People who keep tissues on a side table or by the bed often have loose coasters lying about as well. They need a small wooden tissue box in the shape of a whale that also keeps four coasters. It sells as a gift and should look like a whole whale whether all, some or none of the coasters are in use. It is refilled without tools, carried about full, and handled by children. It stands indoors at 30 to 70% humidity and is wiped with a damp cloth.

The maker is a small woodworking firm with saws, planers, a lathe, a CNC router, a laser cutter, a veneer press and a spray room. It buys in hardware, metalwork, plastics, textiles and packaging.

| Target or limit | Value |
|---|---|
| Yearly volume | 300 |
| Overall length | 260 mm at most |
| Overall width and height | 120 mm at most each |
| Empty mass | 1 kg at most |
| Tissues, folded and loosely stacked | 105 x 53 mm, 70 mm high, 60 g |
| Drawing a tissue, about 0.5 N | nothing else lifts |
| Cups on the coasters, some of steel | foot up to 75 mm across and 70 °C; the cup lifts off alone |
| Taking off a coaster, other hand steadying the box | 15 N at most |
| Carried level by either end, full | nothing shifts or drops |
| Hand leaning on the top of the box | 100 N |
| Hand force on anything that sticks out | 100 N back, sideways or down |
| Small parts | stay on at a 90 N pull, as in the toy standard EN 71-1 |
| Making cost | 30 euros at most |

The designer's answer:

## Where four coasters go

The tissues need a box of about 108 mm inside length. The coasters can go in three places.

| Place | Size at the brief's limits | Verdict |
|---|---|---|
| Flat under the tissues | 70 stack + four 6 mm coasters + three 6 mm boards = 112 mm high; fits | needs a second opening with a drawer or flap; loses on cost |
| On edge in a slotted rack behind the head | four 9 mm coasters and five 3 mm dividers = 51 mm; fits | an empty rack leaves a gap in the whale; loses |
| On edge, as the whale's body | 122 head + 4 x 9 + 18 tail plate = 176 mm, plus the tail | chosen |

The coasters are 100 mm square, the same as the head's cross-section. When some are out, the tail closes up on those that are left, or on the head.

## Holding a row that changes length

Pegs would stop a coaster lying flat, and a cord would have to be undone each time. Magnets let a coaster lie flat and work at any row length. The rear wall, each coaster and the tail plate get four discs, 10 x 4 mm, 76 mm apart across the whale and 56 mm apart in height, all with north toward the tail. A coaster then clings either way up, but not turned a quarter, when its tongue would stand upright.

One magnet in the middle would sit under the cup. In the corners they begin √(38² + 28²) − 5 = 42 mm from the centre, outside a 75 mm steel foot that stands in the middle.

Bare magnets would get wet and could come out in a child's hand. Each therefore sits in a 6 mm deep pocket under a 2 mm glued wooden plug. Over the magnets a coaster is 2 + 4 + 2.8 = 8.8 mm thick, with unbroken wood on top, and it takes up 9 mm of the row. A dimple marks the underside, which faces the head.

## Easy to open, safe to carry

The worst lift is by the tail. Head and lid (0.36 kg), coasters (0.33 kg) and tissues (0.06 kg) hang on the last joint: 0.75 x 9.81 = 7.4 N. At a friction of 0.3 alone, magnets would have to press the wood together with 7.4 / 0.3 = 25 N. Discs of 12 x 4 mm would do it, with an estimated 31 N through the 5 mm between magnets.

Such a joint slides apart at 19 N or more, above the 15 N asked. Scaled down to 15 N, it would press with at most 24 N and begin to slip at about 7 N, under the load.

So the weight hangs on wood. The rear wall and the top of each coaster have a level tongue, 84 mm high and 1 mm thick, that enters a groove in the next piece. A cup stands on the tongue, and the coaster lies flat on the two edges beside its groove. The grain runs level in all these pieces, so they swell together. Should only one swell, by 1% or 0.84 mm, the 0.45 mm of play above and below the tongue still takes it. Each joint can settle by that play in a lift.

The discs can then be 10 x 4 mm. I estimate that they pull with 19 N at the row's two ends and 23 N in its middle. Even there a coaster slides off sideways at about 23 x 19/31 = 14 N, or tips off by its upper edge at 23 x 50/100 = 12 N. That is with the row parted behind it: between two neighbours both joints hold, and it slides at about 28 N.

The load also tries to hinge the tail's joint open with about 450 N mm. The magnets resist with 19 N x 50 mm = 950 N mm, so a jolt that doubles the weight can still open it. A pull on the tail may part the row at either end.

## A hollow head that stays square

Milling the head's walls from a solid block would turn 78% of it to dust (108 x 88 out of 122 x 100), so I glue up four walls and a floor. The side and nose walls are 6 mm thick and the rear wall is 8 mm, for its pockets. Walls of 10 mm round the same cavity, with a floor and lid to match, would add about 140 g and pass 1 kg.

Butt joints would show end grain. A plain mitre slides in the clamp. Here the outer 4 mm of each corner is mitred, and the inner part of the end wall seats in a rebate in the side wall.

The grain of all four walls runs level, so they swell in height together. The floor's 2 mm raised field locates the walls. It is quartersawn because it is glued to the end walls across its grain.

The face is a groove for the mouth and a round hole for the eye in each cheek. The near mouth runs out through the nose corner.

## A lid heavier than a tissue's pull

A hinge or catch costs money and fitting time, so the lid just lies on the walls. It must outweigh the 0.5 N drag. With a 5 mm field hanging inside the walls it has 115 cm³ of wood: 98 g, or 0.96 N, in rosewood, but only 0.56 N in pine at 500 kg/m³.

The field has 0.6 mm of play a side. A 1% swell of its 86.8 mm width takes 0.43 mm of that. The 40 mm blowhole is rounded to 5 mm below, so the sheet slides over it.

## The tail is a handle

The tail is 16 mm thick, with its grain running up the neck. Two 6 x 25 mm dowels tie it to an 18 mm plate, which leaves 4.8 mm of wood between the 12 mm holes and its groove. Glue alone on a 15 x 31 mm root would leave a sideways pull to the plate's weak cross-grain strength.

## One timber, one router

All the wood but the dowels is sheesham, an Indian rosewood, reckoned at a heavy 850 kg/m³. Beech would also weigh enough, but it swells more. At 300 a year no dies or specially ground cutters pay. Planed boards go on the CNC router; a laser would char the glue faces.

| Piece | Material | Process and what it asks |
|---|---|---|
| Side walls (2) | rosewood | routed inside up, then turned over for the mouth; the mouth's corners keep a 1 mm cutter radius |
| Nose wall, rear wall | rosewood | routed inside up; 45° mitres for a V-cutter, pockets open inward; the rear wall is turned over for its tongue |
| Floor | rosewood, quartersawn | routed; rebate open at every edge |
| Lid | rosewood | routed underside up; upper edges eased after |
| Coasters (4) | rosewood | routed; groove, pockets and dimple from the underside, then turned over for the tongue |
| Tail plate | rosewood | routed; groove and pockets from the front, dowel holes from the back |
| Tail | rosewood | routed to outline; root drilled in a jig |
| Plugs (24) | rosewood offcuts | routed 0.1 mm under the pocket, for glue |
| Magnets (24) | neodymium N45, nickel-plated | bought, 10 x 4 mm |
| Dowels (2) | fluted beech | bought, 6 x 25 mm |

## Putting it together

1. Epoxy the magnets into the rear wall, coasters and tail plate, checking each pole against a master. Glue in the plugs and sand them flush.
2. Glue the nose and rear walls to the floor, then close the side walls onto them and clamp.
3. Dowel and glue the tail to its plate.
4. Varnish all open faces in satin, inside and out, and let the coats harden.
5. Set the coasters on the head, dimples first and tongues level, then the tail, then the lid.

## Check against the brief

| Target | Verdict |
|---|---|
| Volume 300 | met: stock cutters and one drilling jig |
| Size | met: 233 x 100 x 100 mm |
| Mass 1 kg | met: 0.36 + 0.33 + 0.18 (tail and plate), about 0.9 kg |
| Tissues | met: 108 x 88 x 83 mm inside |
| Tissue pull 0.5 N | met for a loose stack: even at the hole's rim the lid tips only at 0.96 x 50/70 = 0.7 N, or 0.6 N in boards a tenth lighter |
| Cups | the magnets bear 80 °C, but the varnish under a 70 °C foot is to be tested; a centred steel foot stays 4.5 mm inside them, but whether it lifts off alone is to be tested; one 10 mm off centre can reach over a magnet and may lift the 0.8 N coaster too, so magnets further out or a rim to centre the cup must be worked out |
| Coaster off at 15 N | to be tested: an estimated 14 N slid off sideways, 12 N tipped off by its upper edge; missed if slid from between two neighbours, so a note with the box must say to tip the row open behind it first, by the upper edge |
| Carried full | to be tested: the weight hangs on the tongues, and the tail's joint resists an estimated 950 N mm against 450; the 0.45 mm that each joint can settle, and the jolt, stay open: a closer tongue that still can't jam when one piece swells, and a catch, are needed, or the buyer's leave |
| 100 N on the top | met: beside the hole about 36 mm of 12 mm wood is left, so 100 x 108/4 / (36 x 12²/6) = 3 MPa along the grain, where sheesham bears some 90 |
| 100 N on the tail | to be tested with the plate held, as the magnets let go at about 19 N: sideways at the tip, 57 mm out, the dowels share 5700/7.5 = 760 N, 1.8 MPa on their glue in the plate; the twist from a tip some 50 mm above them is yet to be reckoned |
| Small parts, 90 N | to be tested: 63 mm² of glue round a plug at 2 MPa holds 130 N |
| Humidity and damp cloth | the lid's play is enough; varnish on all open faces takes the damp cloth; the floor's glued ends, at an estimated 2.6 MPa against 4 to 6, are to be tested |
| Cost 30 euros | not costed: timber, magnets and shop hours are to be priced before release; served by one timber, stock magnets and dowels, and a lid without hardware |

Weak spots that remain, to be put to the buyer:

- The lid falls off if the whale is tipped, and a crammed stack can lift it.
- A coaster turned over is repelled, and one turned a quarter doesn't cling.
- In a lift each joint can settle by 0.45 mm, and a jolt can open the tail's joint.
- A steel tray holds a coaster.
- The tail, set down alone, tips at about 2 degrees.

design.py (build123d, millimetres) builds the pieces and their assembly, and ends with product, the parts list, where each made piece names the folder of its shop programs. Its other words: bodies: what moves as one, the first standing still; joins: how the copies of a body hold; joints: a tree, each at 0 in the pose drawn; after: joints that move first; holds_by: the pair that keeps a setting, or hand, or load; loose: taken away before the rest moves; order: each copy with the way it comes from, and how far; show: about six seconds of the product at work; carries: the load of its use; yearly: how many are made in a year; spec: the ratings, loads, sizes and flows of such a product; turn: leaves its place by turning.

FILE: design.py
"""Whale tissue box of sheesham, with four coasters and a tail that cling to it by magnets."""
import math

from build123d import *


SIZE = 100  # height and width of the whale, side of a coaster
EASE = 0.5  # chamfer on the edges that a hand meets
CORNER_R = 1  # corners of floor, lid and coasters

# Head: 108 x 88 x 83 inside, for a loose stack of small pop-up tissues (100 x 50 as folded) or pocket tissues (105 x 53)
HEAD_L = 122
FLOOR_T = 3
LID_T = 7
WALL_H = SIZE - FLOOR_T - LID_T
WALL_T = 6
REAR_T = 8  # the rear wall, which with its tongue leaves 3 mm of wood over its magnets
MITRE = 4  # the outer part of each corner is mitred, the rest rebated
FLOOR_FIELD_H = 2  # raised field of the floor, which stands inside the walls
LID_FIELD_H = 5  # that of the lid, which seats it and weights it to 1 N against a tissue's drag
FIELD_R = 2
GLUE_GAP = 0.2  # round the floor's field
LID_PLAY = 0.6  # round the lid's field, which swells 1% across the grain
LID_GAP = 1  # between the lid and the first coaster, more than the play
BLOWHOLE_D = 40
THROAT_R = 5  # the blowhole's lower rim, over which the tissue slides

# Face, from the nose and from the walls' lower edge; the far cheek is the near one's mirror image
MOUTH_L = 76
MOUTH_W = 6
MOUTH_DEPTH = 2  # a little shallow, to leave 2 mm of the mitre's lip behind it
MOUTH_R = 1  # the mouth's square corners keep the cutter's radius
FACE_Y = 18  # mouth and eye lie on one line
EYE_X = 96
EYE_D = 8

# Coasters and tail plate
COASTERS = 4
COASTER_T = 9
PLATE_T = 18
PLATE_CORNER_R = 2
PLATE_EDGE_R = 1.5
MARK_D = 4  # a dimple in a coaster's underside, the face that goes toward the head

# Level tongues on the rear wall and the coasters' tops, each in a groove of the next piece, bear the weight in a lift
TONGUE = (SIZE - 2, 84, 1)  # across the whale, in height, and how far it stands out; a cup stands on it
TONGUE_PLAY = 0.45  # above and below, should one piece alone swell 1%
GROOVE_DEPTH = 1.2  # the edges beside the groove touch first, and a coaster lies flat on them
GROOVE = (2 * SIZE, TONGUE[1] + 2 * TONGUE_PLAY, GROOVE_DEPTH)  # runs out at both sides

# Disc magnets, N45, all with north toward the tail: an oblong of four in the rear wall, each coaster and the tail plate.
# Each is buried under a wooden plug, from the nose's side. A coaster turned a quarter doesn't cling.
# Seams pull with 19 N at the row's ends and 23 N in its middle, and slide off sideways at 12 and 14 N or more.
# Lifted level by the tail, filled, the last seam bears 7.4 N on its tongue, and 450 N mm; it hinges open at 950 N mm.
# Lifted by the head, the first bears 5 N on its tongue.
MAGNET_D = 10
MAGNET_T = 4
MAGNET_EDGE = 0.2
MAGNET_PITCH = (76, 56)  # across the whale and in height: in the corners, outside a cup's foot of 84
POCKET_D = MAGNET_D + 0.2  # room for epoxy
PLUG_D = POCKET_D - 0.1  # room for glue
PLUG_T = 2  # leaves 2.8 mm of wood between a magnet and a coaster's top
POCKET_DEPTH = MAGNET_T + PLUG_T
PLATE_POCKETS = [(x * MAGNET_PITCH[0] / 2, y * MAGNET_PITCH[1] / 2) for x, y in ((-1, -1), (1, -1), (1, 1), (-1, 1))]
WALL_POCKETS = [(x, y + SIZE / 2 - FLOOR_T) for x, y in PLATE_POCKETS]

# Tail: points behind the plate and above the table
TAIL_T = 16
TAIL_GRAIN = 55  # slope of the grain, which runs up the neck
TAIL_INSIDE_R = 2.5  # sharp corners at the flukes keep the cutter's radius
TAIL_TIP_R = 3
TAIL_NECK_R = 9
ROOT_LOW, ROOT_HIGH = (0, 24), (0, 55)
TAIL_ARCS = [  # each from the end of the last: a point on it, its end, the radius that rounds that end
    ((35.5, 43), (45, 87), TAIL_INSIDE_R),  # belly
    ((52.5, 88.5), (58, 95), TAIL_TIP_R),  # rear fluke, below
    ((50, 98), (42, 93), TAIL_INSIDE_R),  # rear fluke, above
    ((33, 98), (20.5, 89.5), TAIL_TIP_R),  # front fluke, above
    ((25, 86), (30.5, 83), TAIL_NECK_R),  # front fluke, below
    ((20.5, 62), ROOT_HIGH, 0),  # back
]

# Fluted beech dowels 6 x 25, in 6 mm holes
WOOD_DOWEL_D = 6  # diameter, and the drill's
WOOD_DOWEL_L = 25  # length
WOOD_DOWEL_FLUTES = 12  # glue flutes round the dowel
WOOD_DOWEL_FLUTE_R = 0.4  # radius of a flute, which is also its depth
WOOD_DOWEL_CHAMFER = 1  # chamfer at both ends
DOWEL_HEIGHTS = (35, 47)
DOWEL_IN_PLATE = 11
PLATE_HOLE_DEPTH = DOWEL_IN_PLATE + 1
TAIL_HOLE_DEPTH = WOOD_DOWEL_L - DOWEL_IN_PLATE + 1

COASTER_X = [HEAD_L + k * COASTER_T for k in range(COASTERS)]
PLATE_X = HEAD_L + COASTERS * COASTER_T
POCKET_X = [HEAD_L - REAR_T, *[x + GROOVE_DEPTH for x in (*COASTER_X, PLATE_X)]]  # the faces that the pockets are bored from
TAIL_X = PLATE_X + PLATE_T
TAIL_FRAME = Plane(Rot(0, 0, -TAIL_GRAIN) * Pos(0, -ROOT_LOW[1]))  # the tail on its board, grain along x


def make_wall(length, thickness, rebates):
    """A wall lying inside up, its lower edge on y = 0, its left and right end mitred and rebated."""
    end = length / 2
    with BuildPart() as wall:
        Box(length, WALL_H, thickness, align=(Align.CENTER, Align.MIN, Align.MIN))
        chamfer(wall.edges().group_by(Axis.Z)[0].sort_by(Axis.Y)[1:], EASE)
        with BuildSketch(Plane.XZ):
            for way, rebate in zip((-1, 1), rebates):
                joint = [(end, 0), (end, thickness), (end - rebate, thickness), (end - rebate, MITRE), (end - MITRE, MITRE)]
                Polygon(*[(way * x, z) for x, z in joint[::way]], align=None)
        extrude(amount=-WALL_H, mode=Mode.SUBTRACT)
    return wall.part


def make_near_wall():
    nose = HEAD_L / 2
    with BuildPart() as wall:
        add(make_wall(HEAD_L, WALL_T, (REAR_T, WALL_T)))
        with BuildSketch(), Locations((nose, FACE_Y)):
            RectangleRounded(2 * MOUTH_L, MOUTH_W, MOUTH_R)
        extrude(amount=MOUTH_DEPTH, mode=Mode.SUBTRACT)
        with BuildSketch(), Locations((nose, FACE_Y)):  # eased lips
            RectangleRounded(2 * (MOUTH_L + EASE), MOUTH_W + 2 * EASE, MOUTH_R + EASE)
        extrude(amount=EASE, taper=45, mode=Mode.SUBTRACT)
        with Locations(Plane.YX), Locations((FACE_Y, nose - EYE_X)):
            CounterSinkHole(EYE_D / 2, EYE_D / 2 + EASE, counter_sink_angle=90)
    return wall.part


def make_far_wall():
    with BuildPart() as wall:
        add(make_near_wall())
        mirror(about=Plane.YZ, mode=Mode.REPLACE)
    return wall.part


def make_nose_wall():
    with BuildPart() as wall:
        add(make_wall(SIZE, WALL_T, (MITRE, MITRE)))
        with BuildSketch(), Locations((-SIZE / 2, FACE_Y)):  # the near mouth runs out through the corner; the far one ends at the mitre
            RectangleRounded(2 * MOUTH_DEPTH, MOUTH_W, MOUTH_R)
        extrude(amount=WALL_T, mode=Mode.SUBTRACT)
    return wall.part


def make_rear_wall():
    with BuildPart() as wall:
        add(make_wall(SIZE, REAR_T, (MITRE, MITRE)))
        with Locations((0, SIZE / 2 - FLOOR_T)):
            Box(*TONGUE, align=(Align.CENTER, Align.CENTER, Align.MAX))
        with Locations(Plane.XY.offset(REAR_T)), Locations(*WALL_POCKETS):
            Hole(POCKET_D / 2, POCKET_DEPTH)
    return wall.part


def field(play):
    """The outline of what stands inside the walls."""
    with BuildSketch() as outline, Locations(((WALL_T - REAR_T) / 2, 0)):
        RectangleRounded(HEAD_L - WALL_T - REAR_T - 2 * play, SIZE - 2 * (WALL_T + play), FIELD_R)
    return outline.sketch


def make_floor():
    """Quartersawn, because it is glued to the end walls across its grain."""
    with BuildPart() as floor:
        with BuildSketch():
            RectangleRounded(HEAD_L, SIZE, CORNER_R)
        extrude(amount=FLOOR_T)
        chamfer(floor.edges().group_by(Axis.Z)[0], EASE)
        with BuildSketch(Plane.XY.offset(FLOOR_T)):
            add(field(GLUE_GAP))
        extrude(amount=FLOOR_FIELD_H)
    return floor.part


def make_lid():
    with BuildPart() as lid:
        with BuildSketch(), Locations((-LID_GAP / 2, 0)):
            RectangleRounded(HEAD_L - LID_GAP, SIZE, CORNER_R)
        extrude(amount=LID_T)
        chamfer(lid.edges().filter_by(Plane.XY), EASE)
        with BuildSketch():
            add(field(LID_PLAY))
        extrude(amount=-LID_FIELD_H)
        chamfer(lid.edges().group_by(Axis.Z)[0], EASE)
        Hole(BLOWHOLE_D / 2)
        lower, upper = lid.edges(Select.LAST).filter_by(GeomType.CIRCLE).sort_by(Axis.Z)
        fillet(lower, THROAT_R)
        chamfer(upper, EASE)
    return lid.part


def make_coaster():
    with BuildPart() as coaster:
        with BuildSketch():
            RectangleRounded(SIZE, SIZE, CORNER_R)
        extrude(amount=COASTER_T)
        chamfer(coaster.edges().filter_by(Plane.XY), EASE)
        with Locations(Plane.XY.rotated((0, 180, 0))), Locations(*PLATE_POCKETS):
            Hole(POCKET_D / 2, GROOVE_DEPTH + POCKET_DEPTH)
        Box(*GROOVE, align=(Align.CENTER, Align.CENTER, Align.MIN), mode=Mode.SUBTRACT)
        with Locations((0, 0, GROOVE_DEPTH)):
            Cone(MARK_D / 2, 0, MARK_D / 2, align=(Align.CENTER, Align.CENTER, Align.MIN), mode=Mode.SUBTRACT)
        with Locations((0, 0, COASTER_T)):
            Box(*TONGUE, align=(Align.CENTER, Align.CENTER, Align.MIN))
    return coaster.part


def make_tail_plate():
    with BuildPart() as plate:
        with BuildSketch():
            RectangleRounded(SIZE, SIZE, PLATE_CORNER_R)
        extrude(amount=PLATE_T)
        chamfer(plate.edges().group_by(Axis.Z)[0], EASE)
        fillet(plate.edges().group_by(Axis.Z)[-1], PLATE_EDGE_R)
        with Locations(Plane.XY.rotated((0, 180, 0))), Locations(*PLATE_POCKETS):
            Hole(POCKET_D / 2, GROOVE_DEPTH + POCKET_DEPTH)
        Box(*GROOVE, align=(Align.CENTER, Align.CENTER, Align.MIN), mode=Mode.SUBTRACT)
        with Locations(*[(0, height - SIZE / 2, PLATE_T) for height in DOWEL_HEIGHTS]):
            Hole(WOOD_DOWEL_D / 2, PLATE_HOLE_DEPTH)
    return plate.part


def tail_outline():
    starts = [ROOT_LOW] + [end for _, end, _ in TAIL_ARCS]
    with BuildSketch(TAIL_FRAME) as outline:
        with BuildLine():
            for start, (through, end, _) in zip(starts, TAIL_ARCS):
                ThreePointArc(start, through, end)
            Line(ROOT_HIGH, ROOT_LOW)
        make_face()
        for _, end, radius in TAIL_ARCS[:-1]:
            fillet(outline.vertices().sort_by_distance(end)[0], radius)
    return outline.sketch


def make_tail():
    with BuildPart() as tail:
        extrude(tail_outline(), amount=TAIL_T, dir=(0, 0, 1))
        chamfer(tail.edges().filter_by(Plane.XY), EASE)
        with Locations(TAIL_FRAME), Locations(*[Location((0, height, TAIL_T / 2), (0, -90, 0)) for height in DOWEL_HEIGHTS]):
            Hole(WOOD_DOWEL_D / 2, TAIL_HOLE_DEPTH)
    return tail.part


def make_plug():
    """Face grain, laid with that of the piece round it and sanded flush before the varnish."""
    with BuildPart() as plug:
        Cylinder(PLUG_D / 2, PLUG_T, align=(Align.CENTER, Align.CENTER, Align.MIN))
    return plug.part


def make_magnet():
    with BuildPart() as magnet:
        Cylinder(MAGNET_D / 2, MAGNET_T, align=(Align.CENTER, Align.CENTER, Align.MIN))
        chamfer(magnet.edges().filter_by(GeomType.CIRCLE), MAGNET_EDGE)
    return magnet.part


def make_wood_dowel_dowel():
    with BuildPart() as dowel:
        with BuildSketch():
            Circle(WOOD_DOWEL_D / 2)
            for k in range(WOOD_DOWEL_FLUTES):
                a = 2 * math.pi * (k + 0.5) / WOOD_DOWEL_FLUTES
                with Locations((WOOD_DOWEL_D / 2 * math.cos(a), WOOD_DOWEL_D / 2 * math.sin(a))):
                    Circle(WOOD_DOWEL_FLUTE_R, mode=Mode.SUBTRACT)
        extrude(amount=WOOD_DOWEL_L / 2, both=True)
        with BuildPart(mode=Mode.INTERSECT):  # a wider rod whose chamfers trim the ends
            Cylinder(WOOD_DOWEL_D / 2 + 1, WOOD_DOWEL_L)
            chamfer(edges().filter_by(GeomType.CIRCLE), WOOD_DOWEL_CHAMFER + 1)
    return dowel.part


def across(x, z):
    """The place of a piece that stands across the whale, its own z toward the tail."""
    return Location(Plane.YZ.offset(x)) * Location((0, z))


if __name__ == "__main__":
    coaster, plug, magnet, dowel = make_coaster(), make_plug(), make_magnet(), make_wood_dowel_dowel()
    pockets = [across(x, SIZE / 2) * Location(place) for x in POCKET_X for place in PLATE_POCKETS]
    assembly = Compound(children=[
        Location((HEAD_L / 2, 0, 0)) * make_floor(),  # Floor-1
        Location((HEAD_L / 2, -SIZE / 2, FLOOR_T), (90, 180, 0)) * make_near_wall(),  # Near wall-1
        Location((HEAD_L / 2, SIZE / 2, FLOOR_T), (90, 0, 0)) * make_far_wall(),  # Far wall-1
        across(0, FLOOR_T) * make_nose_wall(),  # Nose wall-1
        Location((HEAD_L, 0, FLOOR_T), (90, -90, 0)) * make_rear_wall(),  # Rear wall-1
        Location((HEAD_L / 2, 0, SIZE - LID_T)) * make_lid(),  # Lid-1
        *[across(x, SIZE / 2) * coaster for x in COASTER_X],  # Coaster
        across(PLATE_X, SIZE / 2) * make_tail_plate(),  # Tail plate-1
        Location((TAIL_X, TAIL_T / 2, ROOT_LOW[1]), (90, 0, TAIL_GRAIN)) * make_tail(),  # Tail-1
        *[across(TAIL_X - DOWEL_IN_PLATE + WOOD_DOWEL_L / 2, height) * dowel for height in DOWEL_HEIGHTS],  # Dowel
        *[pocket * Location((0, 0, PLUG_T)) * magnet for pocket in pockets],  # Magnet
        *[pocket * plug for pocket in pockets],  # Plug
    ])

NUMBERS = range(1, COASTERS + 1)
DRAW = SIZE + 15  # from the row to a coaster that is laid out, and from that to the next
LAID_OUT = [(-1, DRAW), (1, DRAW), (1, 2 * DRAW), (-1, 2 * DRAW)]  # the side that each leaves by, and how far; it tips onto its underside
WOODEN = ["Floor", "Near wall", "Far wall", "Nose wall", "Rear wall", "Lid", "Coaster", "Tail plate", "Tail", "Plug"]
WOOD = "rosewood"
ROW = ["Rear wall-1", *[f"Coaster-{n}" for n in NUMBERS], "Tail plate-1"]  # the pieces that carry magnets
MAGNETS = [[f"Magnet-{4 * k + n}" for n in (1, 2, 3, 4)] for k in range(len(ROW))]
PLUGS = [[f"Plug-{4 * k + n}" for n in (1, 2, 3, 4)] for k in range(len(ROW))]
PLUGGING = [[{"put": [piece]}, *[{"put": copies, "from": [-1, 0, 0], "travel": 20} for copies in (magnets, plugs)]]
            for piece, magnets, plugs in zip(ROW, MAGNETS, PLUGS)]
OUT = {f"coaster {n}.slide": far for n, (_, far) in zip(NUMBERS, LAID_OUT)}
CLOSED = HEAD_L - PLATE_X  # the tail's place on the head while the coasters are in use

product = {
    "name": "Whale tissue box with magnetic coasters",
    "yearly": 300,
    "pieces": {
        **{name: {"folder": name.lower().replace(" ", "_"), "material": WOOD, "finish": WOOD} for name in WOODEN},
        "Dowel": {"bought": "wood dowel 6 x 25, beech, fluted", "material": "beech", "finish": "beech", "grams": 0.47},
        "Magnet": {"bought": f"MAGNET {MAGNET_D}x{MAGNET_T}"},  # nickel-plated, grade N45
    },
    "bodies": {
        "head": ["Floor-1", "Near wall-1", "Far wall-1", "Nose wall-1", "Rear wall-1", *MAGNETS[0], *PLUGS[0]],
        "lid": ["Lid-1"],
        **{f"coaster {n}": [f"Coaster-{n}", *MAGNETS[n], *PLUGS[n]] for n in NUMBERS},
        "tail": ["Tail plate-1", "Tail-1", "Dowel-1", "Dowel-2", *MAGNETS[-1], *PLUGS[-1]],
    },
    "joins": [
        *[[f"{wall} wall-1", "Floor-1", "glue"] for wall in ("Near", "Far", "Nose", "Rear")],
        *[[f"{side} wall-1", f"{end} wall-1", "glue"] for side in ("Near", "Far") for end in ("Nose", "Rear")],
        *[[f"Dowel-{n}", piece, "glue"] for n in (1, 2) for piece in ("Tail plate-1", "Tail-1")],
        ["Tail-1", "Tail plate-1", "glue"],
        *[[name, piece, "glue"] for piece, magnets, plugs in zip(ROW, MAGNETS, PLUGS) for name in magnets + plugs],
    ],
    "joints": [  # lid, tail and coasters come right off and have no guides: these are a hand's moves
        {"name": "lid", "type": "slide", "on": "head", "moves": "lid", "at": [HEAD_L / 2, 0, SIZE - LID_T],
         "axis": [0, 0, 1], "range": [0, 50], "loose": True},
        # the tail pulls off at any time, and only closes up once coasters are out; it clings by all four magnets
        {"name": "tail", "type": "slide", "on": "head", "moves": "tail", "at": [PLATE_X, 0, SIZE / 2],
         "axis": [1, 0, 0], "range": [CLOSED, 40], "after": OUT, "loose": True, "holds_by": [MAGNETS[-2][0], MAGNETS[-1][0]]},
        # each coaster clings to the piece before it, by all four magnets, and may leave by either side, along the tongues
        *[{"name": f"coaster {n}", "type": "turn-slide", "on": "head", "moves": f"coaster {n}",
           "at": [x, 0, 0], "axis": [0, side, 0], "about": [0, -1, 0],
           "range": {"slide": [0, far], "turn": [0, 90]}, "after": {f"coaster {n}.slide": far},
           "loose": True, "holds_by": [MAGNETS[n - 1][0], MAGNETS[n][0]]}
          for n, x, (side, far) in zip(NUMBERS, COASTER_X, LAID_OUT)],
    ],
    "order": [
        {"put": ["Floor-1"]},
        {"put": ["Nose wall-1"], "from": [0, 0, 1], "travel": 20},
        {"group": "rear wall", "steps": PLUGGING[0]},
        {"put": ["@rear wall"], "from": [0, 0, 1], "travel": 20},
        {"put": ["Near wall-1"], "from": [0, -1, 0], "travel": 20},
        {"put": ["Far wall-1"], "from": [0, 1, 0], "travel": 20},
        *[step for n in NUMBERS for step in (
            {"group": f"coaster {n}", "steps": PLUGGING[n]},
            {"put": [f"@coaster {n}"], "from": [1, 0, 0], "travel": 40})],
        {"group": "tail", "steps": [
            *PLUGGING[-1],
            {"put": ["Dowel-1", "Dowel-2"], "from": [1, 0, 0], "travel": 20},
            {"put": ["Tail-1"], "from": [1, 0, 0], "travel": 30}]},
        {"put": ["@tail"], "from": [1, 0, 0], "travel": 40},
        {"put": ["Lid-1"], "from": [0, 0, 1], "travel": 30},
    ],
    "carries": [{"on": ["Lid-1"], "newtons": 100}],  # a hand that leans on the head
    "spec": {
        "size": [233, SIZE, SIZE],
        # a hand's full force on the dowelled joint while the other hand holds the plate; the magnets alone let go at 19 N
        "loads": [{"on": "Tail-1", "newtons": 100, "way": way} for way in ([1, 0, 0], [0, 1, 0], [0, 0, -1])],
    },
    "show": [
        {"move": {"tail": 30, "lid": 50}, "seconds": 1},
        {"move": {"lid": 0, **OUT}, "seconds": 1.2},
        {"move": {"tail": CLOSED, **{f"coaster {n}.turn": 90 for n in NUMBERS}}, "seconds": 1.4},
        {"move": {"tail": 30, **{f"coaster {n}.turn": 0 for n in NUMBERS}}, "seconds": 1.2},
        {"move": dict.fromkeys(OUT, 0), "seconds": 1},
        {"move": {"tail": 0}, "seconds": 0.5},
    ],
}
